**Who needs it and why**
- A machine-hire firm places flatbed CO2 laser cutters with sign makers, display builders and furniture shops for months at a time.
- Operators change often, the air carries dust and smoke, and each machine moves several times a year.

**What it must do**
- Cut sheet over 1,300 × 2,500 mm, up to 30 mm thick. The bed carries 200 kg of sheet, slid on by hand.
- Rated laser power: at least 150 W.
- Travel at 500 mm/s along the bed and 1,000 mm/s across it.
- Cut parts true to ±0.5 mm per metre.
- Let scrap be emptied without tools.
- Let one technician change the laser source on site within two hours.

**What it must fit**
- Truck: at most 4.2 × 2.4 × 1.4 m closed, and 1,300 kg.
- Fork extensions 80 mm high and 1,600 mm long, entering from the side.
- Our stock support slats, 5 × 45 × 1,314 mm, fitted on site.
- The customer's 150 mm exhaust hoses.
- Our free-standing chiller: 8 mm bore hoses, 220 V, 3.2 A.
- One 220 V, 50 Hz, 20 A feed for machine and chiller. The machine itself is rated at 3,500 W.

**Safety**
- Class 4 laser, used in a controlled area with eye protection.
- Opening any cover on the moving parts stops the laser.
- The emergency stop cuts drives and laser. Nothing restarts by itself after a stop or a power cut.

**Volume, cost and maker**
- 150 machines a year.
- Works cost: at most €8,000 without the chiller.
- The maker builds welded frames and sheet-metal machines and has a small machine shop. Its longest milling travel is 3.5 m. Tooling money is €5,000 in all.

# The design

## What the brief turns into

The head must cover 1,300 × 2,500 mm. I add 5 mm to each limit switch, then 35 mm lengthwise and 20 mm crosswise before a buffer. Total travel is 2,580 by 1,350 mm.

Three load cases matter:

- 200 kg of sheet on the slats.
- A gantry of about 150 kg stopping from 500 mm/s.
- A head of about 3 kg stopping from 1,000 mm/s.

Frequent moves add a fourth demand: the optics should not depend on how well the bed was levelled that morning.

## Main choices

| Question | Taken | Dropped, and why |
|---|---|---|
| Laser source | Glass tube, 180 W, 80 × 1,850 mm | A metal RF source of this power would use up the cost target by itself |
| Where it sits | On the gantry | Fixed to the bed, the beam length varies by 2.5 + 1.3 = 3.8 m, and a 1 mrad error moves the beam 3.8 mm on the lens. On the gantry it varies by 1.3 m |
| Lengthwise drive | Rack and pinion on both sides | A 40 mm screw of 40 mm lead needs 750 rpm, but, fixed at one end and supported at the other, whirls near 830 rpm over 2.8 m and may run at only 80% of that |
| Motors | Open-loop steppers | Servos add cost to two axes that carry no cutting force |
| Extraction | One fan per hopper | One shared fan draws mostly through whichever hopper the sheet leaves open |

The tube sets the width. With a mirror beyond one end and an air gap at the high-voltage end, the machine is 2,070 mm wide, inside the 2.4 m limit.

## A frame that can be milled

The machine is about 3.6 m long, more than the mill's travel. The frame's side tubes are therefore only 3,245 mm long, and the rear cap and front cabinet screw on.

Side tubes are 160 × 80 × 5 mm. Take half the gantry (750 N) and half the sheet (1,000 N) in the middle of the 1,745 mm between leg centres, ignoring the posts. The sag is 1,750 × 1,745³ / (48 × 210,000 × 7.2×10⁶) = 0.13 mm.

The rails sit on the outer sides of these tubes, under a strip that reaches 3 mm beyond them, so scrap and sliding sheet pass over. Each rail and rack shares one pad, welded on 12 mm thick. After stress relief, both pads are milled to 9.5 mm in one set-up. Welding alone would not hold two 3,180 mm rails parallel.

The sills and ties clear the floor by 103 mm, so 80 mm forks pass under both sills. Six screw feet level the bed.

## Carrying the sheet

Three notched combs hold 57 slats at 45 mm pitch, with their edges 815 mm above the floor. The outer combs stand 15 mm off the side tubes, so a 1,314 mm slat still overhangs them by 9 mm when pushed fully to one side.

The middle comb takes about 5/8 of the load. Its 40 mm spine is propped halfway, so each 1,260 mm span carries 625 N and sags about 0.6 mm.

Twelve ball units help to slide sheets on. A stiff sheet may rest on only two of the four along an edge, which puts 200 / 2 = 100 kg on each. Units for 15 kg would be overloaded by any single sheet over 2 × 15 = 30 kg, so I take units for 130 kg. Their 36 mm bodies sink into the tubes, and 6 mm seats lift the side ones 2.8 mm above the slats.

## Moving the gantry and the head

| | Along the bed | Across |
|---|---|---|
| Motors | two, 4.5 N m holding | one, 1.9 N m holding |
| Reduction | belt, 18:54 | belt, 20:60 |
| Output radius | 15 mm pinion | 23.9 mm pulley |
| Running force, at a third of holding torque | about 570 N | about 70 N |
| Peak force, at half of it | about 850 N | about 110 N |
| Needed to stop before the buffer | 160 kg × 3.57 m/s² = 570 N | 4 kg × 25 m/s² = 100 N |

The masses in the last row include the motors' inertia. Driving one side only would put 540 N × 0.75 m / 0.325 m = 1.2 kN sideways on each guiding block, hence two racks.

Each pinion overhangs two 6002 bearings. Running, the tooth load is 285 / cos 20° = 303 N. The inner bearing sees 303 × 57.8 / 19 = 0.92 kN before belt pull, against a dynamic rating of about 5.6 kN. At peak, the 15 mm journal bends at 452 N × 38.8 mm / 331 mm³ = 53 MPa. Even tripled by the notch at its sharp shoulder, that is 160 MPa, against a fatigue strength of about 300 MPa for C45.

If the steppers fail to stop the gantry, two rubber buffers of 130 N/mm take its 21 J or so in 13 mm.

The head runs on one 15 mm rail on top of an 80 mm aluminium beam. A 30 N head bends the beam by under 0.02 mm.

## Beam, focus and fumes

Three adjustable mirrors lead the beam forward, along the gantry and down. The 63.5 mm lens slides 40 mm in a sleeve and is locked by a thumb screw. It focuses from 810 to 850 mm above the floor, so on stock up to 35 mm thick. A motor would add a driver and cables for a setting made once per sheet.

A flat duct opens 25 mm behind the nozzle's axis. Its underside, at 854 mm, clears the thickest stock. It ends in a 150 mm cup. One of the customer's hoses leads from there to a ring on the right end box, and another from the ring to the workshop's extractor. The two fans draw through the hoppers and feed one 150 mm outlet at the rear.

## Covers and the stop circuit

Sensors on both gantry lids and both end-box doors lie in series with the water-flow switch and stop the laser. The emergency stop and a sprung start key act on a contactor that holds itself in, so power stays off until someone turns the key.

The rear lid has two gas springs. Shut, their line passes 26 mm from the hinge, so they lift with only 200 N × 0.026 m = 5 N m and the lid's weight keeps it down.

## Materials and processes at 150 a year

| Family | Material | Process | What it asks of the shape |
|---|---|---|---|
| Frame | S235 tube and bar | sawn, drilled, welded | square cuts, stock sections |
| Panels, hoppers, boxes | DC01, mostly 1.5 and 2 mm | laser, brake, then paint or powder | long folds with 6 mm inside radius |
| Gantry beams | 6063-T6 | extruded, sawn at one stop | two sections, so two dies |
| End plates | 6061-T6, 15 mm | laser, jig-drilled | sunk screw heads |
| Reducer bodies, carriage | 6061-T6 | milled | both bearings in one bore |
| Pinion shafts | C45 | turned, hobbed, hardened, ground | ground journals |
| Optic cells, lens barrel | 6061-T6, brass | turned | fine threads |

No moulds are needed. The dies are the main call on the tooling money; whether they and the jigs stay within €5,000 isn't known until they are quoted. Rails, racks, motors, belts, drag chains, tube and electrics are bought.

## Cables, assembly and service

Motor leads, water and air run through a side chain of 90 mm bend radius. A small chain serves the head. The laser supply rides beside the tube, which keeps the high-voltage lead short.

The order is:

1. Weld, relieve, mill and paint the frame.
2. Fit fans, rails, racks and panels.
3. Dowel the gantry together on the bench, lower it over the rail blocks and shim it to width.
4. Fit drives, head, tube and wiring, then close the hood.

To change the tube, the technician lifts the rear lid, takes off the right end-box door, frees the hoses and leads, removes the upper clamp halves and slides the tube out through that end box.

## Check against the brief

| Target | Verdict |
|---|---|
| 1,300 × 2,500 mm | Met, between the limit switches |
| 30 mm stock | Clearance and focus met, 35 mm; the cut itself to be tested |
| 200 kg sheet | Met by calculation for a load spread over the whole bed, about 0.6 mm sag at the spine. For sliding it on, the balls' rating is met: two of them bear 2 × 130 = 260 kg. The push by hand has to be measured with the weight on the slats; if it is too hard, lifting ball rows must be added |
| Laser at least 150 W | Met, rated 180 W |
| 500 and 1,000 mm/s | To be tested; the head has only 10% reserve when stopping, before the fume hose's drag. If that exceeds 10 N, a stronger cross motor is needed |
| ±0.5 mm per metre | To be tested; the pinion has 0.1 mm backlash |
| Truck size | Met, 3.66 × 2.07 × 1.19 m against 4.2 × 2.4 × 1.4 m |
| 1,300 kg | Met, about 1,100 kg |
| Forks | Met, 103 mm clear for 80 mm, and 830 + 740 = 1,570 mm from the left skin across the far sill for 1,600 mm, with the gantry run to the rear and screwed to its locks |
| Slats, hoses, chiller | Met: 1,320 mm between the tubes and 5.5 mm notches; 150 mm spigots; 8 mm barbs and a 220 V, 10 A socket for 3.2 A |
| 3,500 W | Met, 13.4 A × 220 V = 2.95 kVA |
| 20 A feed | Met, 16.6 A with the chiller |
| Scrap without tools | Met, two drawers; the hoppers slope under 20° and need brushing |
| Source change in two hours | To be tested |
| Covers, stop, restart | Provided in the circuit; to be tested |
| €8,000 | Not costed; the glass tube, steppers, racks and stock sections serve it, but priced parts and labour have to show it |

These weak spots stay open, and there is no release until the first two are cured:

- The cutting zone is open, so the controlled area is essential. A front lid that ended above the beam along the gantry would leave it open to hands, so the lid reaches 50 mm below it. Its lip clears the head's air hose by 34 mm. A hand pushed up behind the lip can still reach the beam. Its path needs enclosing, say by a bellows between the second mirror and the head, which the model lacks.
- Nothing stops the gantry when it strikes someone at the bed, with 21 J or so and then a push of up to 2 × 4.5 × 3 / 0.015 = 1,800 N at full holding torque. This need is missed. It takes contact edges front and rear that brake both motors. Their circuit, their place on the gantry and their give have to be worked out: at 3.6 m/s² the gantry runs on for 0.5² / (2 × 3.6) = 0.035 m, and 0.5 mm more for each millisecond of delay. The model that follows has no such edges.
- Lost steps go unnoticed until the next homing. The buyer must be asked whether that will do, or closed-loop motors are needed.
- There is no brake. If the gantry rolled on the forks, the centre of gravity would shift by up to 150 × 2.58 / 1,100 = 0.35 m. For every move it is therefore run to the rear, where two steel angles on the side tubes are slid out 6 mm against its end plates and screwed to them. In a truck that brakes at 0.8 g, each has to hold 150 × 0.8 × 9.8 / 2 = 590 N; its two M5 foot screws shear at over 5 kN each. The four M6 x 16 screws and washers, to be kept in the front cabinet, aren't in the model yet, and only the technician's care sees to it that they are used. The hire firm has still to be asked to put them on its loading list.
- Only wipers and cover strips protect the rails. A trial in dust and smoke has to set how often they are cleaned and greased.
- Both fans share one outlet, and their flow is unmeasured. If it proves too weak with the hose on, each fan needs its own outlet.

design.py (build123d, millimetres) builds the pieces and their assembly, and ends with product, the parts list, where each made piece names the folder of its shop programs. Its other words: bodies: what moves as one, the first standing still; joins: how the copies of a body hold; joints: a tree, each at 0 in the pose drawn; stops: copies that meet at the end of a range; loops: pins that close a linkage; couples: gears, screws, belts and cables; cables: drawn only; order: each copy with the way it comes from, and how far; show: about six seconds of the product at work; carries: the load of its use; yearly: how many are made in a year; spec: the ratings, loads, sizes and flows of such a product; drives: what moves each axis; tools: tool points with their payload. Part 1 of 5:

FILE: design.py
"""Open flatbed CO2 laser cutter, 1300 x 2500, with its tube on the gantry.

x runs from the rear face to the front, y from left to right with zero between the rails, z up from the floor.
Pieces that repeat are built about their own middle; the one-off panels and plates about the machine's datum.
"""
import math
from contextlib import contextmanager

from build123d import *


# Stock
SHEET, LIGHT_SHEET, DUCT_SHEET, PLATE, BRACKET = 2, 1.5, 1, 3, 5  # cut edges of panels are broken 0.3 by hand before the powder; the break isn't drawn
CORNER = 25  # outside radius of cabinets, boxes and lids
LONG_BEND = 6  # inside radius of the full-length panels, air-bent on a wide die
CLEAR = {3: 3.4, 4: 4.5, 5: 5.5, 6: 6.6, 8: 9}
PILOT = 3.3  # for 4.2 tapping screws
SLOT_PLAY = 3  # slots in the long strips take up the scatter of the frame's tapped holes
TUBE, TUBE_H, TUBE_WALL, TUBE_R = 80, 160, 5, 10
BRACE_WALL, BRACE_R = 3, 6  # tubes that take no screws
SPINE, ANGLE = 40, 20

# Bed
LENGTH, REAR, FRONT = 3600, 105, 3350
LEFT, RIGHT, SHELF_Y = -830, 790, 890
SKIRT_Z, SHELF_Z, LEDGE_Z, TOP = 150, 268, 626, 800
BED_HALF = 660
SIDE_MID, SIDE = BED_HALF + TUBE / 2, BED_HALF + TUBE
UNDER = TOP - TUBE_H
SILL_TOP, LEG_Z, FOOT_PLATE = 183, 95, 15
LEG_X = (REAR + TUBE_H / 2, 1930, FRONT - TUBE_H / 2)
SILLS = [b - a - TUBE_H for a, b in zip(LEG_X, LEG_X[1:])]
POST_X = (630, 1020, 2360, 2920)
DECK_END, HOPPER_L = 670, 1260
MID_X = DECK_END + HOPPER_L + TUBE / 2
BED_L = 2 * HOPPER_L + TUBE
CROSS_X = (REAR + TUBE / 2, DECK_END - TUBE / 2, FRONT - TUBE / 2)
HOPPER_X = (DECK_END + HOPPER_L / 2, DECK_END + BED_L - HOPPER_L / 2)
HOPPER_TOP, HOPPER_RIM, OUTLET = 670, 515, 400
CASE_W, CASE_TOP, CASE_END = 444, 362, (230, 400)
TRAY_PLAY, TRAY_H, TRAY_END, GUIDE_L = 2, 50, 220, 660
DRAWER_W, DRAWER_Z, HANDLE_Z, HANDLE_PITCH = 474, (170, 322), 240, 120
CARRIER_Z, CARRIER_SCREW_Z, BLADE_PITCH, BLADES = (730, 790), 742, 45, 57
CARRIER_SCREWS, CARRIER_L = [400 * k for k in range(-3, 4)], BED_L - 12
CARRIER_BAR = 15  # the blades overhang the outer combs by so much
SKIN_SCREW_X, SKIN_SCREW_Z = [152 + 525 * k for k in range(7)], (136, 657)
SILL_SCREWS = (-480, 0, 480)
SKIRT_SCREW_X = [(a + b) / 2 + x for a, b in zip(LEG_X, LEG_X[1:]) for x in SILL_SCREWS]
STRIP_W, STRIP_SCREW_X = 110, (266, 306)
BALL_X, BALL_Y, BALL_FRONT_Y, BALL_EAR = [980 + 732 * k for k in range(4)], 700, (-615, -205, 205, 615), 28
BALL_CUP, BALL_SEAT, BALL_FLANGE = 36, 6, 2.8
BALL_SCREW_X = [x + e for x in BALL_X for e in (-BALL_EAR, BALL_EAR)]
STRIP_HOLES = [*STRIP_SCREW_X, *BALL_SCREW_X]
DECK_SCREWS = [(x, y + math.copysign(BALL_EAR, y)) for x in CROSS_X[:2] for y in BALL_FRONT_Y]
HIGH_BOLTS, LOW_BOLT_Z, TIE_BOLT_Y, LEG_BOLT_Y = [(250 * k, 658) for k in range(-2, 3)], 165, (-635, 25), -20
REAR_BOLTS = [(y, LOW_BOLT_Z) for y in (*TIE_BOLT_Y, SIDE_MID + LEG_BOLT_Y)]
FRONT_BOLTS = [(y + LEG_BOLT_Y, LOW_BOLT_Z) for y in (-SIDE_MID, SIDE_MID)]
COVER_X, COVER_TOP, COVER_SCREW_X, COVER_SCREW_Z = 1575, 326, (1640, 2190, 2740, 3290), (250, 338)

# Extraction and air
DUCT_D, DUCT_Y, STUB_Z, STUB_L = 150, -20, 505, 50
DUCT_Z, DUCT_L, PORT_D = 268, 295, 146
FAN_X, FAN_L, FAN_H, FAN_FOOT = (CROSS_X[1], MID_X), 300, 230, 165
FAN_Y = (DUCT_Y, DUCT_Y + 2 * FAN_FOOT)  # each hopper has its own fan and duct
RISER_X, RISER_Y, RISER_TOP = (107, 182), (-133, 423), 610
FLANGE_X, FLANGE_D, GASKET, GASKET_D = 4.2, 180, 6, 168
SCREEN_SLOT, SCREEN_PITCH, SCREEN_SLOTS = 6, 8, 17
CLIP_X, CLIP_W = -16, 12
BAY_X, BAY_FOOT, BEARER, PUMP_Y, AIR_TUBE = 370, 160, (100, 6), 530, 8
BAY_Z = SILL_TOP + BEARER[1]

# Rear cap and front cabinet
REAR_DOOR, REAR_OPENING = (-685, 645, 262, 680), (-595, 555, 280, 668)
REAR_LATCHES, REAR_HOOK_Y = ((-625, 590), (585, 590)), (-450, 410)
SOCKETS, SOCKET_CUT, EARTH_STUD = ((118, 208), (816, 204)), 36, (740, 244)
FITTING_SLOT, BARBS, AIR_UNION, SIGNAL_PLUG = (672, 748, 310, 430), ((725, 402), (725, 368)), (695, 402), (710, 334)
CAP_SCREWS, CAP_LUG = [(90, y) for _, y in DECK_SCREWS[1:3]], 25
REAR_GLAND = (718, 740)
HOSE_HOLE, CABLE_WINDOW, SHELF_SLOT, FEED_SLOT = (842, 222), (845, 296), (1750, 842), (570, 202)
HOSE_WAY, WINDOW_WAY, SHELF_WAY, FEED_WAY, LEAD_WAY = (70, 70), (76, 36), (160, 60), (110, 24), (30, 30)  # length and width
HOSE_TURN = (SHELF_SLOT[0] + 30, 167)  # the hoses sink to the shelf's floor, and turn up and back into the chain in one wide bow
FRONT_MID = (LEFT + SHELF_Y) / 2
FRONT_OPENING, FRONT_LATCHES, FRONT_HOOK_Y = (-744, 804, 180, 770), ((-774, 705), (834, 705)), (-500, 560)
DOOR_INSET, LATCH_SLOT, LATCH_SPINDLE = 6, (80, 22), 29
LATCH_PIN, TONGUE, CLIP_AT, KEEPER_PLAY = 16, (28, 10), 22, 1.5
HOOK_W, HOOK_PLAY, HORN = 40, 0.4, (6, 10)
RIB_L, RIB_Z, DOOR_TABS = 1100, (340, 620), ((500, 450), (735, 450), (1150, 1060))
STRIPE_Z, STRIPE_H, STRIPE_FLAT, TRIM = (252, 324), 74, 300, 10
PANEL_X, STOP_Z = 3475, 726
KEYPAD_Y, KEYPAD_BOX, KEYPAD_CUT = 782, (200, 160, 30), (140, 96)
SWITCH_PLATE, SWITCH_Z = (140, 340), 430
ROCKER_Z, METER_Z, KEY_Z, USB_Z, GLAND_Z = 550, 485, 415, 362, 312
TAB_Z = 450
PANEL_HOLE, METER_CUT = 22.3, 45  # IEC 60947-5-1 mounting hole, IEC 61554 cut-out
GEAR_PLATE, BOSS_D, BOSS_L = (0, 780, 230, 630), 20, 20
GEAR_X = FRONT + BOSS_L + 2 * SHEET
BOSSES = [(y, z) for y in (15, 765) for z in (245, 615)]
GEAR_EARTH = (735, 260)
UNITS = {  # length, width, height and places on the electrical plate
    "Controller": (190, 130, 35, [(630, 545)]),
    "Gantry driver": (150, 97, 52, [(400, 560), (200, 560)]),
    "Cross driver": (118, 76, 34, [(200, 430)]),
    "Logic supply": (129, 97, 30, [(400, 430)]),
    "Fuse block": (180, 50, 40, [(630, 400)]),
    "Motor supply": (225, 124, 41, [(170, 305)]),
    "Mains filter": (70, 50, 35, [(520, 300)]),
    "Contactor": (77, 45, 85, [(400, 300)]),
    "Breaker": (80, 36, 70, [(640, 300)]),
    "Control fuse": (80, 18, 60, [(430, 252)]),
}
UNIT_EAR = 7

# Y axis
RAIL_X, RAIL_Z, RAIL_L, RAIL_PITCH = 1740, 770, 3180, 60
RAILS = {  # rail width, height, hole, counterbore and its depth; block height, width, length, hole pitches, thread and its depth
    20: (20, 17.5, 6, 9.5, 8.5, 30, 44, 77.5, 36, 32, 5, 6),
    15: (15, 15, 4.5, 7.5, 5.3, 28, 34, 61.4, 26, 26, 4, 5),
}
PAD, PAD_BAR, PAD_Z = 9.5, 12, (714, 784)  # as faced, and as welded on
SEAT = SIDE + PAD
MODULE, PINION_TEETH, RACK_TEETH, RACK_W, RACK_H = 1.5, 20, 584, 22, 25
TOOTH = math.pi * MODULE
PINION_X, PINION_Z = 1200, 706.5
PITCH_Z = PINION_Z + MODULE * PINION_TEETH / 2
RACK_X = PINION_X + 107 * TOOTH
RACK_HOLE_Z, RACK_SCREWS, RACK_DOWELS, DOWEL_SEAT = 733, [120 * k - 1320 for k in range(23)], (-1260, 1260), 7.98
Y_WORK, SWITCH_MARGIN = (-745, 1755), 5  # each limit switch trips so far outside the working area
Y_OVERRUN, BED_BUFFER, BUFFER = 35, 40, 20  # from switch to buffer; the gantry brakes from 500 mm/s in 25
Y_RANGE = (Y_WORK[0] - SWITCH_MARGIN - Y_OVERRUN, Y_WORK[1] + SWITCH_MARGIN + Y_OVERRUN)
END_X, END_Z, END_PLATE = (985, 1460), (665, 955), 15
BLOCK_SHIM, BLOCK_GRIP = 1.5, 5
END_IN = SEAT + RAILS[20][5] + BLOCK_SHIM
END_OUT = END_IN + END_PLATE
BLOCK_X = (1060, 1385)
LUG, LUG_Z, BUFFER_Y = (15, 53, 35), 690, 773
LOCK_X, LOCK_HOLE_Z, LOCK_GAP = sum(STRIP_SCREW_X) / 2, 826, 6
LOCK_HOLES = [(x - Y_RANGE[0] - 5, LOCK_HOLE_Z) for x in STRIP_SCREW_X]  # they meet the transport locks 5 before the gantry touches its rear buffers
STRIKER, STRIKER_HOLES = (30, 25, 40), ((0, -10), (0, 10))
STRIKER_X = (END_X[0] + STRIKER[0] / 2, END_X[1] - STRIKER[0] / 2)
SENSOR_X, SENSOR_L, SENSOR_GAP, DOG = 1030, 62, 2, (60, 8, 20)
SENSOR_Y = SIDE + DOG[1] + SENSOR_GAP
BEARING, BEARING_SEAT, SHOULDER_D = (15, 32, 9), 31.99, 28  # 6002 with C3 clearance, in an M7 seat
JOURNAL, PULLEY_SEAT = 15.01, 14.98  # m5 under the bearings, a sliding fit under the pulleys
SHIM, KEY_L, KEY_W, KEY_SEAT, MOTOR_KEY, BACKLASH = 2, 20, 5, 3, 24, 0.1
REDUCER_W, REDUCER_Z, REDUCER_T, BEARING_GAP, BEARING_SPACER = 140, (-32, 160), 30, 10, 31.9
BEARING_STACK = 2 * BEARING[2] + BEARING_GAP
REDUCER_BOLTS = [(x, z) for x in (-58, 58) for z in (-19, 42)]
Y_BELT = (5, 15, 54, 18, 80)  # pitch, width, teeth of both pulleys and of the belt
SPACER_D, MOTOR_SPACER, SPACER_SINK, MOTOR_PLATE, SPACER_GRID = 14, 32, 2, 8, (112, 70)
MOTORS = {34: (86, 80, 69.6, 6.5, 9, 73, 14, 37), 23: (56, 76, 47.1, 5, 5, 38.1, 8, 26)}  # NEMA side, length, hole pitch, hole, flange, pilot, shaft and its length

# Gantry
BEAM_X, BEAM_Z, BEAM, BEAM_PORT, PORT_DEPTH = 1370, 915, 80, 28, 23
BEAM_TOP = BEAM_Z + BEAM / 2
JOIST_X, JOIST_Z, JOIST, JOIST_PORT = (1045, 1255), 895, (120, 40), 45
BEAM_PINS, JOIST_PINS = ((-33, 0), (33, 0)), ((-52, -12), (52, -12))
PIN_L, PIN_OUT, PIN_SEAT, PIN_HOLE = 24, 10, 5.98, 6.05  # ISO 2338 dowels of 6, tight in the end plates
JOIST_TOP = JOIST_Z + JOIST[1] / 2
ROD_X, ROD_L, CLAMP_W, CLAMP_EAR, CLAMP_Y, JOIST_SCREW_Y = 52, 185, 20, 42, (-400, 640), (-700, 0, 700)
BULKHEAD_X = 1235
BOX_X, BOX_LOW_X, BOX_OUT = (915, 1575), (975, 1470), 1025
BOX_Z, BOX_STEP_Z = (655, 1180), (897, 843)
BOX_SCREWS = [(x, z) for x in (1000, 1445) for z in (718, 850)]
BOX_LATCHES, BOX_HOOK_X, BOX_SILL = ((1010, 1113), (1495, 1113)), (1060, 1385), 673
DOOR_SENSOR, DOOR_SENSOR_AT, DOOR_SENSOR_Y, REED_HOLES = (32, 15, 9), (1250, 1060), 1003, ((-11, 0), (11, 0))
BRACKET_TOP, BRACKET_Y = 925, 975
BRACKET_SCREWS, DRIVE_SCREWS = ([(x, 893) for x in row] for row in ((1045, 1185, 1418, 1448), (1185, 1425)))
HOOD_X, HOOD_TOP, LID_Z = (918, 1572), 1178, (942, 975)  # the front lid ends 50 below the beam
HINGE_X, HINGE_Y, HINGE_PIN, HINGE_LEAF, HINGE_HOLES = (1120, 1440), 530, 4.5, 3.2, ((16, -15), (16, 15))
ROOF_SCREWS, REST_X = ((1160, 1163), (1400, 1163)), (965, 1530)
REAR_SENSOR, FRONT_SENSOR, MAGNET_Y = (945, 975), (1480, 1160), END_OUT - 25  # the rear one faces its lid's skirt, near the edge that opens
LID_TABS, ROOF_TABS, BOX_TAB = ((1090, 740), (1475, 700)), ((1185, 610), (1400, 610)), (1300, 1110)  # earth points
STRUT_ENDS, STRUT_Y, STRUT_L, STRUT_STROKE, STRUT_EYE = ((-31, -47), (-179, -131)), 562, 265, 100, 5  # from the rear lid's hinge; shut, the springs lie near dead centre, so the lid stays down as the gantry brakes
RING, RING_Y, RING_W, RING_FOOT, RING_FOOT_Z, RING_GRID = (810, 1005), 915, 65, (50, 190), 1012, (32, 170)

# X axis and head
HEAD_Y, WORK_W = 100, 1300
X_OVERRUN = 20  # from switch to buffer; the head brakes from 1000 mm/s in 18
X_HALF = WORK_W / 2 + SWITCH_MARGIN + X_OVERRUN
X_WORK, X_RANGE = ((-half - HEAD_Y, half - HEAD_Y) for half in (WORK_W / 2, X_HALF))
CROSS_RAIL_X, CROSS_RAIL_L = BEAM_X + BEAM_PORT, 1440
PULLEY_X, PULLEY_Y, PULLEY_Z, STAGE_Z = 1336, 880, 960, 899
X_BELT, X_STAGE = (5, 15, 30, 30, 734), (3, 9, 60, 20, 100)
HOUSING_Z, HOUSING_GRID, TENSION = (-4, 33), (38, 38), (40, 15)
TENSION_SCREWS, TENSION_SLOT = ((-12, 0), (12, 0)), 29
IDLER_ANGLE, IDLER_W, IDLER_SCREWS = (130, 65, 10), 60, [(PULLEY_X + x, 872) for x in (-18, 18)]
CARRIAGE_X, CARRIAGE_W, CARRIAGE_T = (1345, 1505), 80, 8
CARRIAGE_Z = BEAM_TOP + RAILS[15][5]
CARRIAGE_TOP = CARRIAGE_Z + CARRIAGE_T
FUME_DUCT, FUME_END, CUP_X, CUP_Z, CUP_H = (80, 18, 2), 1445, 830, 854, 50  # its underside clears the thickest stock that the lens can focus on
HANGER, HANGER_CAP, CHEEK = 25, 10, (100, 60)
HANGER_X = CROSS_RAIL_X + RAILS[15][6] / 2 + 1 + HANGER / 2
FLAG_X = HANGER_X - 2
CLAMP_SCREWS, HANGER_SCREWS = ((1370, -28), (1370, 28)), [(FLAG_X + x, y) for x in (-5.5, 5.5) for y in (-25, 25)]
BELT_Z, CLAMP_FACE, JAW_FACE = PULLEY_Z + 10, 1361.05, 1359.4  # the belt's middle, back and land
JAW_L, JAW_T, JAW_GROOVE, JAW_SCREWS = 62, 6, (3, 2.1), [(y, BELT_Z + z) for y in (-15, 15) for z in (-10, 10)]
JAW_TEETH, BELT_WAY = [X_BELT[0] * (k + 0.5) for k in range(-6, 6)], X_BELT[1] + 0.4
STOP_W, STOP_H, STOP_SCREW_Y, STOP_BUFFER, FLAG_W = 22, 33, (-5, 5), (1411, 981), 21
STOP_Y = X_HALF + CARRIAGE_W / 2 + BUFFER + STOP_W / 2
STOP_SENSOR_Z, FLAG_L = CARRIAGE_TOP - SENSOR_GAP, 2 * (STOP_Y - X_HALF + X_OVERRUN)
POINTER_TILT, POINTER_BEND, POINTER_SCREWS = 45, 24, ((-4, 40), (4, 40))  # on the lens barrel

# Beam path
OPTIC_Z, LASER_X, OPTIC_X, MIRROR_Y = 1025, JOIST_X[0], 1470, -930
LASER_D, LASER_L, LASER_Y, LINER, LINER_GRIP = 80, 1850, 40, 3, 0.4  # the anode's end keeps an air gap for 40 kV to the box door
SUPPLY, SUPPLY_AT, SUPPLY_GRID = (350, 243, 97), (330, 1046), (366, 180)
BOARD, BOARD_AT, BOARD_GRID, BOARD_HOLE, BOARD_POST = (110, 70, 1.6), (690, 1110), (100, 60), 3.2, 10
BOARD_PLUGS = {"right Y": (-36, 25), "right X": (-22, 25), "left X": (-8, 25), "left Y": (6, 25), "rear lid": (19, 25), "front lid": (31, 25),
               "trunk": (-28, -25), "laser": (-2, -25), "flow": (14, -25), "pointer": (27, -25), "left door": (46, 12), "right door": (46, -12)}
FLOW_AT, FLOW_PITCH = (1170, -150), 40
RISER_HOLE, GANTRY_EARTH = (1118, -845), (590, 965)
MIRROR_D, MIRROR_T, MIRROR_AT, CELL_Z, CELL_D, CELL_R, FRAME_T = 30, 3, 5, (3, 15), 64, 26, 8
CELL_THREAD, LENS_THREAD, LENS_THREAD_Z, NOZZLE_THREAD, NOZZLE_THREAD_L, BEAM_WAY = 32, 27, (22, 31), 30, 9, 18
SPRING_D, SPRING_WIRE, SPRING_L, SPRING_FREE = 5.4, 0.7, 12, 16
SLEEVE_L, SLEEVE_D, SLEEVE_FLANGE, SLEEVE_SCREW, BARREL_D, NOZZLE_D = 55, 38, 56, 23.5, 23.95, 34
SLEEVE_BORE, ORIFICE, ORIFICE_L, NOZZLE_BORE, NOZZLE_CONE = 24, 2.5, 1, 16, 60
BARREL_Z, BARREL_L, BARREL_HEAD, HEAD_D, HEAD_FLAT, LENS_D, LENS_T, LENS_AT = 850, 111, 46, 42, 19, 25, 2.5, 33.5
NOZZLE_L, AIR_PORT, GUIDE_Z, LOCK_Z, FOCUS_RANGE = 24, 16, 934, 940, (-10, 30)
AIR_THREAD, ELBOW, ELBOW_TURN = (9.73, 0.907), (15, 23.5), 35  # G1/8; the elbow's tube axis and mouth
FOCAL_LENGTH = 63.5
FOCUS_Z = BARREL_Z + LENS_AT - FOCAL_LENGTH

# Drag chains: pitch, height, width, bend radius, links
Y_CHAIN, X_CHAIN = (56, 36, 70, 90, 36), (46, 22, 32, 55, 20)
LINK_PLAY = 0.5  # degrees
Y_CHAIN_Y, Y_CHAIN_ENDS = 848, ((1565, 286.5), (980, 750))
X_CHAIN_X, X_CHAIN_ENDS = 1275, ((40, 926.5), (HEAD_Y + 10, 1045))

CUT = Mode.SUBTRACT
UP, DOWN, AHEAD, BACK, TO_RIGHT, TO_LEFT = (0, 0, 1), (0, 0, -1), (1, 0, 0), (-1, 0, 0), (0, 1, 0), (0, -1, 0)


# Features. Across X a spot is (y, z), across Y it is (x, z), across Z it is (x, y).

def across(axis, at):
    return {"X": Plane.YZ.offset(at), "Y": Plane.XZ.offset(-at), "Z": Plane.XY.offset(at)}[axis]


def pull(sketch, axis, a, b, mode):
    extrude(sketch.sketch, amount=b - a, dir={"X": AHEAD, "Y": TO_RIGHT, "Z": UP}[axis], mode=mode)


def slab(axis, a, b, corners, mode=Mode.ADD):
    """An outline extruded from a to b; a corner's third number is its radius."""
    with BuildSketch(across(axis, a)) as outline:
        Polygon(*[c[:2] for c in corners], align=None)
        for c in corners:
            if c[2:] and c[2]:
                fillet(outline.vertices().sort_by_distance((*c[:2], 0))[0], c[2])
    pull(outline, axis, a, b, mode)


def rect(u0, u1, v0, v1, r=0):
    return [(u0, v0, r), (u1, v0, r), (u1, v1, r), (u0, v1, r)]


def centred(w, h, r=0, at=(0, 0)):
    return rect(at[0] - w / 2, at[0] + w / 2, at[1] - h / 2, at[1] + h / 2, r)


def grid(w, h, at=(0, 0)):
    return [c[:2] for c in centred(w, h, at=at)]


def circle_of(r, *angles):
    return [(r * math.cos(math.radians(a)), r * math.sin(math.radians(a))) for a in angles]


def block(x0, x1, y0, y1, z0, z1, mode=Mode.ADD):
    with Locations(((x0 + x1) / 2, (y0 + y1) / 2, (z0 + z1) / 2)):
        Box(abs(x1 - x0), abs(y1 - y0), abs(z1 - z0), mode=mode)


def rods(axis, a, b, d, spots=((0, 0),), mode=Mode.ADD):
    with BuildSketch(across(axis, a)) as circles:
        with Locations(*spots):
            Circle(d / 2)
    pull(circles, axis, a, b, mode)


def holes(axis, a, b, d, spots=((0, 0),)):
    rods(axis, a, b, d, spots, CUT)


def slots(axis, a, b, length, width, spots=((0, 0),), angle=0, mode=CUT):
    with BuildSketch(across(axis, a)) as outline:
        with Locations(*spots):
            SlotOverall(length, width, rotation=angle)
    pull(outline, axis, a, b, mode)


def way_through(axis, a, b, size, at=(0, 0), more=0, mode=CUT):
    """A round or slotted opening for cables and hoses."""
    if size[0] == size[1]:
        rods(axis, a, b, size[0] + more, [at], mode)
    else:
        slots(axis, a, b, size[0] + more, size[1] + more, [at], mode=mode)


def hexagon(a, b, flats, mode=Mode.ADD):
    with BuildSketch(across("Z", a)) as outline:
        RegularPolygon(flats / 2, 6, major_radius=False)
    pull(outline, "Z", a, b, mode)


def turned(profile, mode=Mode.ADD):
    """A section of (diameter, z) revolved about Z."""
    with BuildSketch(Plane.XZ) as section:
        Polygon(*[(d / 2, z) for d, z in profile], align=None)
    revolve(section.sketch, Axis.Z, mode=mode)


def folded(axis, a, b, line, t=SHEET):
    """Sheet that lies to the left of a line. Bends have an inside radius of t, or the corner's third number."""
    ways = [(Vector(q[:2]) - Vector(p[:2])).normalized() for p, q in zip(line, line[1:])]
    near, far = [], []
    for p, u, v in zip(line, [ways[0], *ways], [*ways, ways[-1]]):
        out, turn, r = (u + v) * t / (1 + u.dot(v)), round(u.cross(v).Z, 6), p[2] if p[2:] else t
        near.append((p[0], p[1], (r + t * (turn > 0)) * bool(turn)))
        far.append((p[0] - out.Y, p[1] + out.X, (r + t * (turn < 0)) * bool(turn)))
    slab(axis, a, b, near + far[::-1])


def box_tube(axis, a, b, w, h, wall, r, at=(0, 0)):
    slab(axis, a, b, centred(w, h, r, at))
    slab(axis, a, b, centred(w - 2 * wall, h - 2 * wall, max(r - wall, 0), at), CUT)


def ring(outside, inside, length):
    with BuildPart() as part:
        rods("Z", 0, length, outside)
        holes("Z", 0, length, inside)
    return part.part


def rail_holes(length):
    count = int((length - 20) // RAIL_PITCH) + 1
    return [RAIL_PITCH * (k - (count - 1) / 2) for k in range(count)]


def belt_span(pitch, width, first, second, teeth):
    """The distance between the two pulleys that a belt of so many teeth gives."""
    free, step = pitch * (teeth - (first + second) / 2), pitch * (first - second) / (2 * math.pi)
    return (free + math.sqrt(free ** 2 - 8 * step ** 2)) / 4


Y_SPAN, X_SPAN = belt_span(*Y_BELT), belt_span(*X_STAGE)
ADJUSTERS, PULL_SCREWS = circle_of(CELL_R, 60, 180, 300), circle_of(CELL_R, 0, 120, 240)
FRAME_FEET = ((-22, -FRAME_T / 2), (22, -FRAME_T / 2))


def facing(point, way, x_way=None):
    return Location(Plane(point, x_dir=x_way, z_dir=way))


# Each mirror's seat: z points out of the mirror's back
SEATS = [facing(at, back, x_way) * Pos(0, 0, -MIRROR_AT) for at, back, x_way in (
    ((LASER_X, MIRROR_Y, OPTIC_Z), (-1, -1, 0), (1, -1, 0)),
    ((OPTIC_X, MIRROR_Y, OPTIC_Z), (1, -1, 0), (1, 1, 0)),
    ((OPTIC_X, HEAD_Y, OPTIC_Z), (0, 1, 1), AHEAD))]
FRAME_SCREWS = [tuple((seat * Pos(x, 0, z)).position)[:2] for seat in SEATS[:2] for x, z in FRAME_FEET]


def chain_screws(size):
    """An end bracket's two screws: along the chain from its pivot, and across."""
    return [(size[1] / 2 + 17, side * (size[2] / 2 - 10)) for side in (-1, 1)]


Y_ANCHOR_SCREWS, Y_FORK_SCREWS = ([(x + u, Y_CHAIN_Y + v) for u, v in chain_screws(Y_CHAIN)] for x, z in Y_CHAIN_ENDS)
X_ANCHOR_SCREWS, X_FORK_SCREWS = ([(X_CHAIN_X + v, y + u) for u, v in chain_screws(X_CHAIN)] for y, z in X_CHAIN_ENDS)


# Welded frame

def side_tube(side):
    with BuildPart() as part:
        box_tube("X", REAR, FRONT, TUBE, TUBE_H, TUBE_WALL, TUBE_R, (0, TOP - TUBE_H / 2))
        holes("Z", TOP - TUBE_WALL, TOP, 5, [(x, side * (BALL_Y - SIDE_MID)) for x in STRIP_HOLES])
        holes("Z", TOP - TUBE_WALL, TOP, BALL_CUP + 1, [(x, side * (BALL_Y - SIDE_MID)) for x in BALL_X])
        holes("Y", 0, side * TUBE, 5, [(x, SKIN_SCREW_Z[1]) for x in SKIN_SCREW_X])
    return part.part


def make_left_side_tube():
    return side_tube(-1)


def make_right_side_tube():
    return side_tube(1)


def make_cross_tube():
    with BuildPart() as part:
        box_tube("Y", -BED_HALF, BED_HALF, TUBE, TUBE_H, TUBE_WALL, TUBE_R, (0, TOP - SHEET - TUBE_H / 2))
        holes("Z", TOP - TUBE, TOP, 5, [(0, y + e) for y in BALL_FRONT_Y for e in (-BALL_EAR, BALL_EAR)])
        holes("Z", TOP - TUBE, TOP, BALL_CUP + 1, [(0, y) for y in BALL_FRONT_Y])  # used at the front; the deck covers those of the other two
        holes("X", -TUBE, 0, 5, HIGH_BOLTS)
    return part.part


def make_leg():
    with BuildPart() as part:
        box_tube("Z", LEG_Z, UNDER, TUBE_H, TUBE, TUBE_WALL, TUBE_R)
        holes("X", -TUBE_H, TUBE_H, 5, [(LEG_BOLT_Y, LOW_BOLT_Z)])  # cabinet screw and vent
    return part.part


def make_foot_plate():
    with BuildPart() as part:
        slab("Z", 0, FOOT_PLATE, centred(TUBE_H, TUBE))
        holes("Z", 0, FOOT_PLATE, 16)
    return part.part


def sill(length):
    with BuildPart() as part:
        box_tube("X", -length / 2, length / 2, TUBE, TUBE, TUBE_WALL, TUBE_R, (0, SILL_TOP - TUBE / 2))
        holes("Y", 0, TUBE, 5, [(x, SKIN_SCREW_Z[0]) for x in SILL_SCREWS])
    return part.part


def make_rear_sill():
    return sill(SILLS[0])


def make_front_sill():
    return sill(SILLS[1])


def tie(wall, r):
    box_tube("Y", -BED_HALF, BED_HALF, TUBE, TUBE, wall, r, (0, -TUBE / 2))
    holes("Z", -TUBE, -TUBE / 2, CLEAR[6])  # vent


def make_tie():
    with BuildPart() as part:
        tie(BRACE_WALL, BRACE_R)
    return part.part


def make_rear_tie():
    with BuildPart() as part:
        tie(TUBE_WALL, TUBE_R)
        holes("X", -TUBE, 0, 5, [(y, LOW_BOLT_Z - SILL_TOP) for y in TIE_BOLT_Y])
    return part.part


def make_fan_tie():
    spots = [(0, DUCT_Y + k * FAN_FOOT) for k in (-1, 1, 3)]
    with BuildPart() as part:
        tie(TUBE_WALL, TUBE_R)
        holes("Z", -TUBE_WALL, 0, CLEAR[6], spots)
        holes("Z", -TUBE, -TUBE / 2, 14, spots)  # the fan's screws and their driver come up through these
    return part.part


def make_post():
    with BuildPart() as part:
        box_tube("Z", SILL_TOP, UNDER, TUBE, TUBE, BRACE_WALL, BRACE_R)
        holes("X", 0, TUBE, CLEAR[6], [(0, SILL_TOP + TUBE)])  # vent
    return part.part


def make_spine():
    with BuildPart() as part:
        box_tube("X", -BED_L / 2, BED_L / 2, SPINE, SPINE, TUBE_WALL, TUBE_R, (0, UNDER + TUBE + SPINE / 2))
        holes("Y", -SPINE, 0, 5, [(x, CARRIER_SCREW_Z) for x in CARRIER_SCREWS])
    return part.part


def make_rail_pad():  # both are milled in one set-up on the welded, stress-relieved frame, and stay bare
    with BuildPart() as part:
        block(-RAIL_L / 2, RAIL_L / 2, -PAD / 2, PAD / 2, *PAD_Z)
        holes("Y", -PAD, PAD, 5, [(x, RAIL_Z) for x in rail_holes(RAIL_L)])
        holes("Y", -PAD, PAD, 6, [(RACK_X - RAIL_X + x, RACK_HOLE_Z) for x in RACK_SCREWS])
        holes("Y", -PAD, PAD, DOWEL_SEAT, [(RACK_X - RAIL_X + x, RACK_HOLE_Z) for x in RACK_DOWELS])  # press fit for ISO 2338 dowels, reamed through the rack once it is set
    return part.part


def make_stop_lug():
    with BuildPart() as part:
        slab("Y", 0, LUG[1], centred(LUG[0], LUG[2]))
        holes("X", -LUG[0], LUG[0], 8, [(BUFFER_Y - SIDE, 0)])
    return part.part


def make_limit_dog():
    with BuildPart() as part:
        Box(*DOG)
    return part.part


def make_cap_lug():  # the rear cap's top is screwed down on two of them
    with BuildPart() as part:
        block(REAR - CAP_LUG, REAR, -CAP_LUG / 2, CAP_LUG / 2, -CAP_LUG, 0)
        holes("Z", -14, 0, 5, [(CAP_SCREWS[0][0], 0)])
    return part.part


def make_carrier_bar():
    with BuildPart() as part:
        Box(CARRIER_L, CARRIER_BAR, CARRIER_BAR)
        holes("Y", -CARRIER_BAR, CARRIER_BAR, 5, [(x, 0) for x in CARRIER_SCREWS])
    return part.part


def make_blade_carrier():
    """A comb for loose 5 x 45 x 1314 blades, whose edges carry the sheet 815 above the floor."""
    with BuildPart() as part:
        slab("Y", -PLATE / 2, PLATE / 2, rect(-CARRIER_L / 2, CARRIER_L / 2, *CARRIER_Z, 2))
        with Locations((0, 0, CARRIER_Z[1])), GridLocations(BLADE_PITCH, 0, BLADES, 1):
            Box(5.5, PLATE, 40, mode=CUT)
        holes("Y", -PLATE, PLATE, CLEAR[5], [(0, CARRIER_SCREW_Z)])  # the middle screw lines up the notches of the three combs
        slots("Y", -PLATE, PLATE, CLEAR[5] + SLOT_PLAY, CLEAR[5], [(x, CARRIER_SCREW_Z) for x in CARRIER_SCREWS if x])
    return part.part


def make_bay_bearer():
    with BuildPart() as part:
        block(REAR + 30 - BAY_X, DECK_END - 30 - BAY_X, -BEARER[0] / 2, BEARER[0] / 2, 0, BEARER[1])
        holes("Z", 0, BEARER[1], 6, [(-BAY_FOOT, 0), (BAY_FOOT, 0)])
    return part.part


# Hoppers, drawers and ducts

def hopper_plate(length, span):
    """One wall and slope of a hopper, mitred toward its neighbours."""
    run, drop, half = (span - OUTLET) / 2, HOPPER_RIM - CASE_TOP, length / 2 - 2 * SHEET
    slope = math.hypot(run, drop)
    with BuildPart() as part:
        folded("X", -half, half, [(0, HOPPER_TOP), (0, HOPPER_RIM), (run, CASE_TOP)])
        with BuildSketch(Plane((0, 0, HOPPER_RIM), x_dir=AHEAD, z_dir=(0, drop, run))):
            Polygon((half, 3.5), (half, slope), (OUTLET / 2 - 1, slope), align=None)
            mirror(about=Plane.YZ)
        extrude(amount=SHEET, both=True, mode=CUT)
    return part.part


def make_hopper_side():
    return hopper_plate(HOPPER_L, 2 * BED_HALF)


def make_hopper_end():
    return hopper_plate(2 * BED_HALF, HOPPER_L)


def drawer_case(k):
    half, foot, end = CASE_W / 2, SILL_TOP + SHEET, CASE_END[k]
    with BuildPart() as part:
        folded("Y", LEFT + 2.5, end, [(half, foot), (half, CASE_TOP), (-half, CASE_TOP), (-half, foot)])
        slab("Z", CASE_TOP - SHEET, CASE_TOP, centred(OUTLET - 4, OUTLET - 4, 3), CUT)
        with BuildSketch(across("X", -half)) as screen:  # keeps offcuts out of the fan, and is brushed through the hopper's mouth
            for n in range(SCREEN_SLOTS):
                y = SCREEN_PITCH * (n - SCREEN_SLOTS // 2)
                length = round(math.sqrt((PORT_D / 2) ** 2 - y ** 2)) - SHEET
                with Locations(*[(FAN_Y[k] + y, DUCT_Z + side * (length + SHEET) / 2) for side in (-1, 1)]):
                    SlotOverall(length, SCREEN_SLOT, rotation=90)
        pull(screen, "X", -half, 0, CUT)
        slab("X", -half, half, [(end - 3, foot), (end, foot), (end, foot + 3)], CUT)
    return part.part


def make_rear_drawer_case():
    return drawer_case(0)


def make_front_drawer_case():
    return drawer_case(1)


def case_floor(k):
    end = CASE_END[k] + SHEET
    with BuildPart() as part:
        folded("X", -CASE_W / 2 - 5, CASE_W / 2 + 5, [(LEFT + 2.5, SILL_TOP), (end, SILL_TOP), (end, CASE_TOP + 5)])
    return part.part


def make_rear_case_floor():
    return case_floor(0)


def make_front_case_floor():
    return case_floor(1)


def angle_bar(length):
    with BuildPart() as part:
        slab("Y", -length / 2, length / 2, [(0, 0), (ANGLE, 0), (ANGLE, PLATE), (PLATE, PLATE), (PLATE, ANGLE), (0, ANGLE)])
    return part.part


def make_drawer_guide():
    return angle_bar(GUIDE_L)


def make_drawer_tray():
    half = CASE_W / 2 - SHEET - TRAY_PLAY
    with BuildPart() as part:
        folded("Y", LEFT, TRAY_END - 5, [(-half, TRAY_H), (-half, 0), (half, 0), (half, TRAY_H)])
        folded("X", 5 - half, half - 5, [(0, 0), (TRAY_END, 0), (TRAY_END, TRAY_H)])
    return part.part


def make_drawer_front():
    with BuildPart() as part:
        slab("Y", -SHEET, 0, rect(-DRAWER_W / 2, DRAWER_W / 2, *DRAWER_Z, 14))
        holes("Y", -SHEET, 0, CLEAR[5], [(-HANDLE_PITCH / 2, HANDLE_Z), (HANDLE_PITCH / 2, HANDLE_Z)])
    return part.part


def make_duct():
    return ring(DUCT_D, DUCT_D - 2 * DUCT_SHEET, DUCT_L)


def make_long_duct():
    return ring(DUCT_D, DUCT_D - 2 * DUCT_SHEET, DUCT_L + FAN_X[1] - FAN_X[0])


def make_exhaust_stub():  # takes 150 mm hose
    return ring(DUCT_D, DUCT_D - 2 * SHEET, STUB_L)


def make_riser_body():  # both fans blow into it
    (back, face), (left, right) = RISER_X, RISER_Y
    with BuildPart() as part:
        folded("Z", SILL_TOP, RISER_TOP, [(back, left), (face, left), (face, right), (back, right)])
        holes("X", face - SHEET, face, PORT_D, [(y, DUCT_Z) for y in FAN_Y])
    return part.part


def make_riser_back():
    (back, face), (left, right) = RISER_X, RISER_Y
    with BuildPart() as part:
        folded("Y", left + SHEET, right - SHEET, [(face - 2 * SHEET, RISER_TOP), (back, RISER_TOP), (back, SILL_TOP), (face - 2 * SHEET, SILL_TOP)])
        for z in (SILL_TOP, RISER_TOP - SHEET):  # the flanges reach the face between its bends
            block(face - 2 * SHEET, face - SHEET, left + 2 * SHEET, right - 2 * SHEET, z, z + SHEET)
        holes("X", back, back + SHEET, PORT_D, [(DUCT_Y, STUB_Z)])
    return part.part


def make_riser_neck():
    return ring(DUCT_D, PORT_D, RISER_X[0] - FLANGE_X - BRACKET)


def make_riser_flange():
    return ring(FLANGE_D, PORT_D, BRACKET)


def make_riser_gasket():  # soft polyurethane foam of 5 kPa, drawn free; the door squeezes it by 30% with about 25 N
    return ring(GASKET_D, PORT_D + 4, GASKET)


# Skins

def skin(side, wall, shoulder):
    lip = side * (SIDE + SHEET)
    line = [(lip, SKIN_SCREW_Z[1] + 11), (lip, LEDGE_Z, LONG_BEND), (wall, LEDGE_Z, shoulder), (wall, SKIRT_Z, LONG_BEND), (lip, SKIRT_Z, LONG_BEND), (lip, SKIN_SCREW_Z[0] - 12)]
    folded("X", REAR + 0.5, FRONT - 0.5, line[::-side])
    holes("Y", side * SIDE, lip, CLEAR[6], [(x, SKIN_SCREW_Z[1]) for x in SKIN_SCREW_X] + [(x, SKIN_SCREW_Z[0]) for x in SKIRT_SCREW_X])


def make_left_skin():
    with BuildPart() as part:
        skin(-1, LEFT, CORNER - SHEET)
        for x in HOPPER_X:
            slab("Y", LEFT, LEFT + SHEET, rect(x - CASE_W / 2, x + CASE_W / 2, SILL_TOP, DRAWER_Z[1] - 12, 2), CUT)
    return part.part


def make_right_skin():
    with BuildPart() as part:
        skin(1, RIGHT, LONG_BEND)
        holes("Y", RIGHT - SHEET, RIGHT, PILOT, [(x, COVER_SCREW_Z[1]) for x in COVER_SCREW_X])
    return part.part


def make_chain_shelf():
    low = SKIRT_Z + LONG_BEND + SHEET
    with BuildPart() as part:
        folded("X", REAR + 0.5, FRONT - 0.5, [(RIGHT, low), (SHELF_Y, low, LONG_BEND), (SHELF_Y, SHELF_Z, LONG_BEND), (RIGHT, SHELF_Z)])
        holes("Y", SHELF_Y - SHEET, SHELF_Y, PILOT, [(x, COVER_SCREW_Z[0]) for x in COVER_SCREW_X])
        holes("Z", SHELF_Z - SHEET, SHELF_Z, PILOT, Y_ANCHOR_SCREWS)
        way_through("Z", SHELF_Z - SHEET, SHELF_Z, SHELF_WAY, SHELF_SLOT)  # the hoses come up here
    return part.part


def make_cable_cover():
    outer, inner = SHELF_Y + SHEET, RIGHT + SHEET
    with BuildPart() as part:
        folded("X", COVER_X, FRONT - 0.5, [(outer, COVER_SCREW_Z[0] - 8), (outer, COVER_TOP), (inner, COVER_TOP), (inner, COVER_SCREW_Z[1] + 8)])
        holes("Y", RIGHT, outer, CLEAR[5], [(x, z) for x in COVER_SCREW_X for z in COVER_SCREW_Z])
    return part.part


def make_rail_cover():
    with BuildPart() as part:
        slab("Z", -SHEET / 2, SHEET / 2, rect(REAR, FRONT, BED_HALF, BED_HALF + STRIP_W, 2))
        holes("Z", -SHEET, SHEET, CLEAR[5], [(x, BALL_Y) for x in STRIP_SCREW_X])  # these two locate the strip
        for width, row in ((CLEAR[5], BALL_SCREW_X), (BALL_CUP + 1, BALL_X)):  # the ball seats cover the slots
            slots("Z", -SHEET, SHEET, width + SLOT_PLAY, width, [(x, BALL_Y) for x in row])
    return part.part


def make_ball_seat():  # it lifts a ball unit above the slats
    with BuildPart() as part:
        slab("Z", 0, BALL_SEAT, centred(2 * BALL_EAR + 18, 46, 8))
        holes("Z", 0, BALL_SEAT, BALL_CUP + 1)
        holes("Z", 0, BALL_SEAT, CLEAR[5], [(-BALL_EAR, 0), (BALL_EAR, 0)])
    return part.part


def make_transport_lock():  # it stands clear of the gantry; for a move it is slid out against the end plate and screwed to it
    face, foot = END_IN - LOCK_GAP, TOP + SHEET
    with BuildPart() as part:
        folded("X", -35, 35, [(BALL_Y - 18, foot), (face, foot), (face, LOCK_HOLE_Z + 14)], BRACKET)
        slots("Z", foot, foot + BRACKET, CLEAR[5] + LOCK_GAP + 1, CLEAR[5], [(x - LOCK_X, BALL_Y - LOCK_GAP / 2) for x in STRIP_SCREW_X], 90)
        holes("Y", face - BRACKET, face, 8, [(x - LOCK_X, LOCK_HOLE_Z) for x in STRIP_SCREW_X])
    return part.part


def make_deck():
    with BuildPart() as part:
        folded("Y", 0.5 - BED_HALF, BED_HALF - 0.5, [(DECK_END + 3, TOP - 20), (DECK_END + 3, TOP), (REAR + 0.5, TOP)])
        holes("Z", TOP - SHEET, TOP, CLEAR[5], DECK_SCREWS)
    return part.part


# Rear cap

def rear_outline(inset):
    left, right, shelf, step, top = LEFT + inset, RIGHT - inset, SHELF_Y - inset, SHELF_Z - inset, TOP - inset
    return [(shelf, SKIRT_Z + inset), (shelf, step, 2 * SHEET - inset), (right, step, SHEET + inset), (right, top, 2 * SHEET - inset), (left, top, CORNER - inset), (left, SKIRT_Z + inset)]


def keyholes(axis, a, b, latches, angle=0, clips=True):
    """The keeper of each latch: its spindle locates the door, and its tongue passes when the lever is turned."""
    (u, v), = circle_of(LATCH_SPINDLE, angle)
    holes(axis, a, b, LATCH_PIN + (KEEPER_PLAY if clips else 0.2), [(p + u, q + v) for p, q in latches])
    slots(axis, a, b, TONGUE[0] + 8, TONGUE[1] + 2 * KEEPER_PLAY, [(p + u / 2, q + v / 2) for p, q in latches], angle)
    if clips:
        holes(axis, a, b, 26, [(p - CLIP_AT * u / LATCH_SPINDLE, q - CLIP_AT * v / LATCH_SPINDLE) for p, q in latches])


def hook_guides(axis, a, b, hooks, sill):
    """Two tapered horns on the sill lead each hook to its place, so that the latches meet their keyholes"""
    edge, (flare, height) = HOOK_W / 2 + HOOK_PLAY, HORN
    horn = [(edge, 0, 0), (edge + 2.5 * flare, 0, 0), (edge + 2.5 * flare, height, 2), (edge + flare, height, 2)]
    for at in hooks:
        for side in (-1, 1):
            slab(axis, a, b, [(at + side * u, sill + v, r) for u, v, r in horn[::side]])


def make_rear_panel():
    with BuildPart() as part:
        slab("X", 0, SHEET, rear_outline(0))
        for opening in (rect(*REAR_OPENING, 5), rect(*FITTING_SLOT, 3), *[centred(SOCKET_CUT, SOCKET_CUT, 1, at) for at in SOCKETS]):
            slab("X", 0, SHEET, opening, CUT)
        hook_guides("X", 0, SHEET, REAR_HOOK_Y, REAR_OPENING[2])
        holes("X", 0, SHEET, 18, REAR_BOLTS)
        holes("X", 0, SHEET, PANEL_HOLE, [REAR_GLAND])
        keyholes("X", 0, SHEET, REAR_LATCHES, 90)
        holes("X", 0, SHEET, CLEAR[8], [EARTH_STUD])
    return part.part


def make_rear_wrap():
    with BuildPart() as part:
        folded("X", SHEET, REAR, [(SHELF_Y, SKIRT_Z), (SHELF_Y, SHELF_Z), (RIGHT, SHELF_Z), (RIGHT, TOP), (LEFT, TOP, CORNER - SHEET), (LEFT, SKIRT_Z)])
        holes("Z", TOP - SHEET, TOP, CLEAR[5], CAP_SCREWS)
    return part.part


def make_rear_wall():
    with BuildPart() as part:
        slab("X", REAR - SHEET, REAR, rear_outline(SHEET))
        block(0, REAR, LEFT, SHELF_Y, SKIRT_Z, SKIRT_Z + 10, CUT)
        folded("Y", LEFT + SHEET, SHELF_Y - SHEET, [(SHEET, SKIRT_Z), (REAR, SKIRT_Z), (REAR, SILL_TOP)])
        slab("X", REAR - SHEET, REAR, rect(-BED_HALF, BED_HALF, SILL_TOP - 3, UNDER, 5), CUT)
        for _, y in CAP_SCREWS:
            slab("X", REAR - SHEET, REAR, centred(CAP_LUG + 12, 2 * CAP_LUG + 16, 2, (y, TOP)), CUT)
        holes("X", REAR - SHEET, REAR, CLEAR[6], HIGH_BOLTS + REAR_BOLTS)
        way_through("X", REAR - SHEET, REAR, HOSE_WAY, HOSE_HOLE)
    return part.part


def make_fitting_plate():
    y0, y1, z0, z1 = FITTING_SLOT
    with BuildPart() as part:
        folded("Z", z0 - 10, z1 + 10, [(SHEET, y0 - 5), (20, y0 - 5), (20, y1 + 5), (SHEET, y1 + 5)])
        holes("X", 10, 20, 12.5, [*BARBS, SIGNAL_PLUG])
        holes("X", 10, 20, 14.5, [AIR_UNION])
    return part.part


def make_rear_door():
    with BuildPart() as part:
        slab("X", -SHEET, 0, rect(*REAR_DOOR, 4))
        holes("X", -SHEET, 0, PORT_D, [(DUCT_Y, STUB_Z)])
        slots("X", -SHEET, 0, *LATCH_SLOT, REAR_LATCHES, 90)
    return part.part


def make_door_hook():
    """Its slanted leg rides on the sill of the opening and draws the door in"""
    with BuildPart() as part:
        folded("Y", -HOOK_W / 2, HOOK_W / 2, [(0, 30), (0, 3.5), (20 * math.sin(math.radians(30)), 3.5 - 20 * math.cos(math.radians(30)))])
    return part.part


def make_door_rib():
    return angle_bar(RIB_L)


# Front cabinet

def front_outline(inset, foot=0):
    left, right, top = LEFT + inset, SHELF_Y - inset, TOP - inset
    return [(right, SKIRT_Z + inset, foot), (right, top, CORNER - inset), (left, top, CORNER - inset), (left, SKIRT_Z + inset, foot)]


SWITCH_SCREWS = grid(SWITCH_PLATE[0] - 16, SWITCH_PLATE[1] - 16, (PANEL_X, SWITCH_Z))


def make_cabinet_wrap():
    with BuildPart() as part:
        folded("X", FRONT, LENGTH - 2 * SHEET, [(SHELF_Y, SKIRT_Z), (SHELF_Y, TOP, CORNER - SHEET), (LEFT, TOP, CORNER - SHEET), (LEFT, SKIRT_Z)])
        block(FRONT - TUBE, FRONT, 0.5 - BED_HALF, BED_HALF - 0.5, TOP - SHEET, TOP)
        holes("Z", TOP - SHEET, TOP, CLEAR[5], [(CROSS_X[2], y + e) for y in BALL_FRONT_Y for e in (-BALL_EAR, BALL_EAR)])
        holes("Z", TOP - SHEET, TOP, BALL_CUP + 1, [(CROSS_X[2], y) for y in BALL_FRONT_Y])
        way_through("Z", TOP - SHEET, TOP, LEAD_WAY, (PANEL_X, KEYPAD_Y))
        holes("Y", RIGHT, SHELF_Y, PANEL_HOLE, [(PANEL_X, STOP_Z)])
        holes("Y", RIGHT, SHELF_Y, PILOT, SWITCH_SCREWS)
        slab("Y", RIGHT, SHELF_Y, centred(SWITCH_PLATE[0] - 34, SWITCH_PLATE[1] - 34, 5, (PANEL_X, SWITCH_Z)), CUT)
    return part.part


def make_cabinet_wall():
    with BuildPart() as part:
        slab("X", FRONT, FRONT + SHEET, front_outline(SHEET))
        block(FRONT, LENGTH, LEFT, SHELF_Y, SKIRT_Z, SKIRT_Z + 10, CUT)
        folded("Y", LEFT + SHEET, SHELF_Y - SHEET, [(FRONT, SILL_TOP), (FRONT, SKIRT_Z), (LENGTH - 2 * SHEET, SKIRT_Z)])
        holes("X", FRONT, FRONT + SHEET, CLEAR[6], HIGH_BOLTS + FRONT_BOLTS)
        way_through("X", FRONT, FRONT + SHEET, WINDOW_WAY, CABLE_WINDOW)
        way_through("X", FRONT, FRONT + SHEET, FEED_WAY, FEED_SLOT)
        slots("Z", SKIRT_Z, SKIRT_Z + SHEET, 120, 6, [(PANEL_X, 100 + 20 * k) for k in range(24)])  # vents
    return part.part


def make_cabinet_frame():
    with BuildPart() as part:
        slab("X", 0, SHEET, front_outline(0, 2))
        slab("X", 0, SHEET, rect(*FRONT_OPENING, 10), CUT)
        hook_guides("X", 0, SHEET, FRONT_HOOK_Y, FRONT_OPENING[2])
        holes("X", 0, SHEET, 16, FRONT_BOLTS)  # for the driver
        keyholes("X", 0, SHEET, FRONT_LATCHES, 90)
    return part.part


def make_front_door():
    with BuildPart() as part:
        slab("X", 0, SHEET, front_outline(DOOR_INSET, 12))
        slots("X", 0, SHEET, *LATCH_SLOT, FRONT_LATCHES, 90)
    return part.part


def make_front_trim():
    half, (low, high) = (SHELF_Y - LEFT) / 2 - DOOR_INSET, STRIPE_Z
    edge = [(-half, high), (-STRIPE_FLAT, low), (STRIPE_FLAT, low), (half, high)]
    with BuildPart() as part:
        slab("X", 0, TRIM, edge + [(y, z + STRIPE_H) for y, z in edge[::-1]])
    return part.part


def pan(length, width, height, t=LIGHT_SHEET):
    """A lid with four flanges turned down from z = 0."""
    x, y, relief = length / 2, width / 2, 2 * t + 0.5
    folded("Y", relief - y, y - relief, [(x, -height), (x, 0), (-x, 0), (-x, -height)], t)
    folded("X", relief - x, x - relief, [(y, -height), (y, 0), (-y, 0), (-y, -height)], t)


def make_keypad_box():
    with BuildPart() as part:
        pan(*KEYPAD_BOX)
        slab("Z", -LIGHT_SHEET, 0, centred(*KEYPAD_CUT, 1), CUT)
    return part.part


def make_switch_plate():
    with BuildPart() as part:
        slab("Y", 0, SHEET, centred(*SWITCH_PLATE, 4, (PANEL_X, SWITCH_Z)))
        holes("Y", 0, SHEET, CLEAR[4], SWITCH_SCREWS)
        holes("Y", 0, SHEET, PANEL_HOLE, [(PANEL_X, z) for z in (ROCKER_Z, KEY_Z, USB_Z, GLAND_Z)])
        slab("Y", 0, SHEET, centred(METER_CUT, METER_CUT, 1, (PANEL_X, METER_Z)), CUT)
    return part.part


def make_plate_boss():
    return ring(BOSS_D, 6, BOSS_L)


def unit_screws(name):
    length, _, _, spots = UNITS[name]
    return [(y + side * (length / 2 + UNIT_EAR), z) for y, z in spots for side in (-1, 1)]


def make_electrical_plate():
    with BuildPart() as part:
        slab("X", -SHEET, 0, rect(*GEAR_PLATE, 5))
        holes("X", -SHEET, 0, CLEAR[6], BOSSES)
        holes("X", -SHEET, 0, PILOT, [spot for name in UNITS for spot in unit_screws(name)])
        holes("X", -SHEET, 0, CLEAR[8], [GEAR_EARTH])
    return part.part


# Gantry

BEAM_SCREWS = grid(2 * BEAM_PORT, 2 * BEAM_PORT, (BEAM_X, BEAM_Z)) + [(x + e, JOIST_Z) for x in JOIST_X for e in (-JOIST_PORT, JOIST_PORT)]
BEAM_DOWELS = [(BEAM_X + u, BEAM_Z + v) for u, v in BEAM_PINS] + [(x + u, JOIST_Z + v) for x in JOIST_X for u, v in JOIST_PINS]
STRIKER_SCREWS = [(x + u, LUG_Z + v) for x in STRIKER_X for u, v in STRIKER_HOLES]
BLOCK_SCREWS = [spot for x in BLOCK_X for spot in grid(*RAILS[20][8:10], (x, RAIL_Z))]

SHELF_SCREWS = [(x, y) for x in (JOIST_X[0] - ROD_X, JOIST_X[1] - ROD_X) for y in JOIST_SCREW_Y]
CLAMP_RODS = [(LASER_X + e, y) for y in CLAMP_Y for e in (-ROD_X, ROD_X)]


def end_plate(side):
    out = side * END_PLATE
    with BuildPart() as part:
        slab("Y", 0, out, rect(*END_X, *END_Z, 6))
        holes("Y", 0, out, 40, [(PINION_X, PINION_Z)])
        holes("Y", 0, out, CLEAR[5], BLOCK_SCREWS + STRIKER_SCREWS)
        holes("Y", side * BLOCK_GRIP, out, 9.5, BLOCK_SCREWS + STRIKER_SCREWS)
        holes("Y", 0, out, CLEAR[8], BEAM_SCREWS)
        holes("Y", side * 6, out, 14, BEAM_SCREWS)
        holes("Y", 0, out, 8, [(PINION_X + x, PINION_Z + z) for x, z in REDUCER_BOLTS])
        holes("Y", 0, out, PIN_SEAT, BEAM_DOWELS)
        holes("Y", 0, out, 6, LOCK_HOLES + BOX_SCREWS + (DRIVE_SCREWS if side > 0 else BRACKET_SCREWS + IDLER_SCREWS))
        holes("Y", 0, out, 12, [(SENSOR_X, LUG_Z)])  # M12 x 1
    return part.part


def make_left_end_plate():
    return end_plate(-1)


def make_right_end_plate():
    return end_plate(1)


def make_striker():  # it widens the end plate's edge to the whole face of the buffer
    with BuildPart() as part:
        Box(*STRIKER)
        holes("Y", -STRIKER[1], STRIKER[1], 5, STRIKER_HOLES)
    return part.part


def make_block_shim():  # its thickness is chosen to match the gantry's width to the rails
    with BuildPart() as part:
        slab("Z", 0, BLOCK_SHIM, centred(50, RAILS[20][6], 2))
        holes("Z", 0, BLOCK_SHIM, CLEAR[5], grid(*RAILS[20][8:10]))
    return part.part


def dowel_holes(side, spots):
    """Reamed holes in a beam's end, with the drill's point."""
    floor = side * (END_IN - PIN_OUT - 3)
    holes("Y", side * END_IN, floor, PIN_HOLE, spots)
    with Locations(*[facing((x, floor, z), (0, -side, 0)) for x, z in spots]):
        Cone(PIN_HOLE / 2, 0.3, 1.6, align=(Align.CENTER, Align.CENTER, Align.MIN), mode=CUT)


def make_cross_beam():
    half, land = BEAM / 2, 20
    with BuildPart() as part:
        slab("Y", -END_IN, END_IN, centred(BEAM, BEAM, 2))
        slab("Y", -END_IN, END_IN, centred(BEAM - 10, BEAM - 2 * land, 2), CUT)
        slab("Y", -END_IN, END_IN, centred(BEAM - 2 * land, BEAM - 10, 2), CUT)
        for at in BEAM_PINS:
            slab("Y", -END_IN, END_IN, centred(12, 14, 2, at))
        for z in (-13, 13):
            block(half - 2, half, -END_IN, END_IN, z - 3, z + 3, CUT)
        for side in (-1, 1):
            holes("Y", side * END_IN, side * (END_IN - PORT_DEPTH), 8, grid(2 * BEAM_PORT, 2 * BEAM_PORT))
            dowel_holes(side, BEAM_PINS)
            holes("Z", half - 14, half, 5, [(BEAM_PORT, side * STOP_Y + e) for e in STOP_SCREW_Y])
        holes("Z", half - 14, half, 4, [(BEAM_PORT, y) for y in rail_holes(CROSS_RAIL_L)])
    return part.part


def joist():
    slab("Y", -END_IN, END_IN, centred(*JOIST, 2))
    slab("Y", -END_IN, END_IN, centred(JOIST[0] - 46, JOIST[1] - 10, 3), CUT)
    for side in (-1, 1):
        holes("Y", side * END_IN, side * (END_IN - PORT_DEPTH), 8, [(-JOIST_PORT, 0), (JOIST_PORT, 0)])
        dowel_holes(side, JOIST_PINS)
    holes("Z", JOIST[1] / 2 - 12, JOIST[1] / 2, 5, [(-ROD_X, y) for y in JOIST_SCREW_Y])
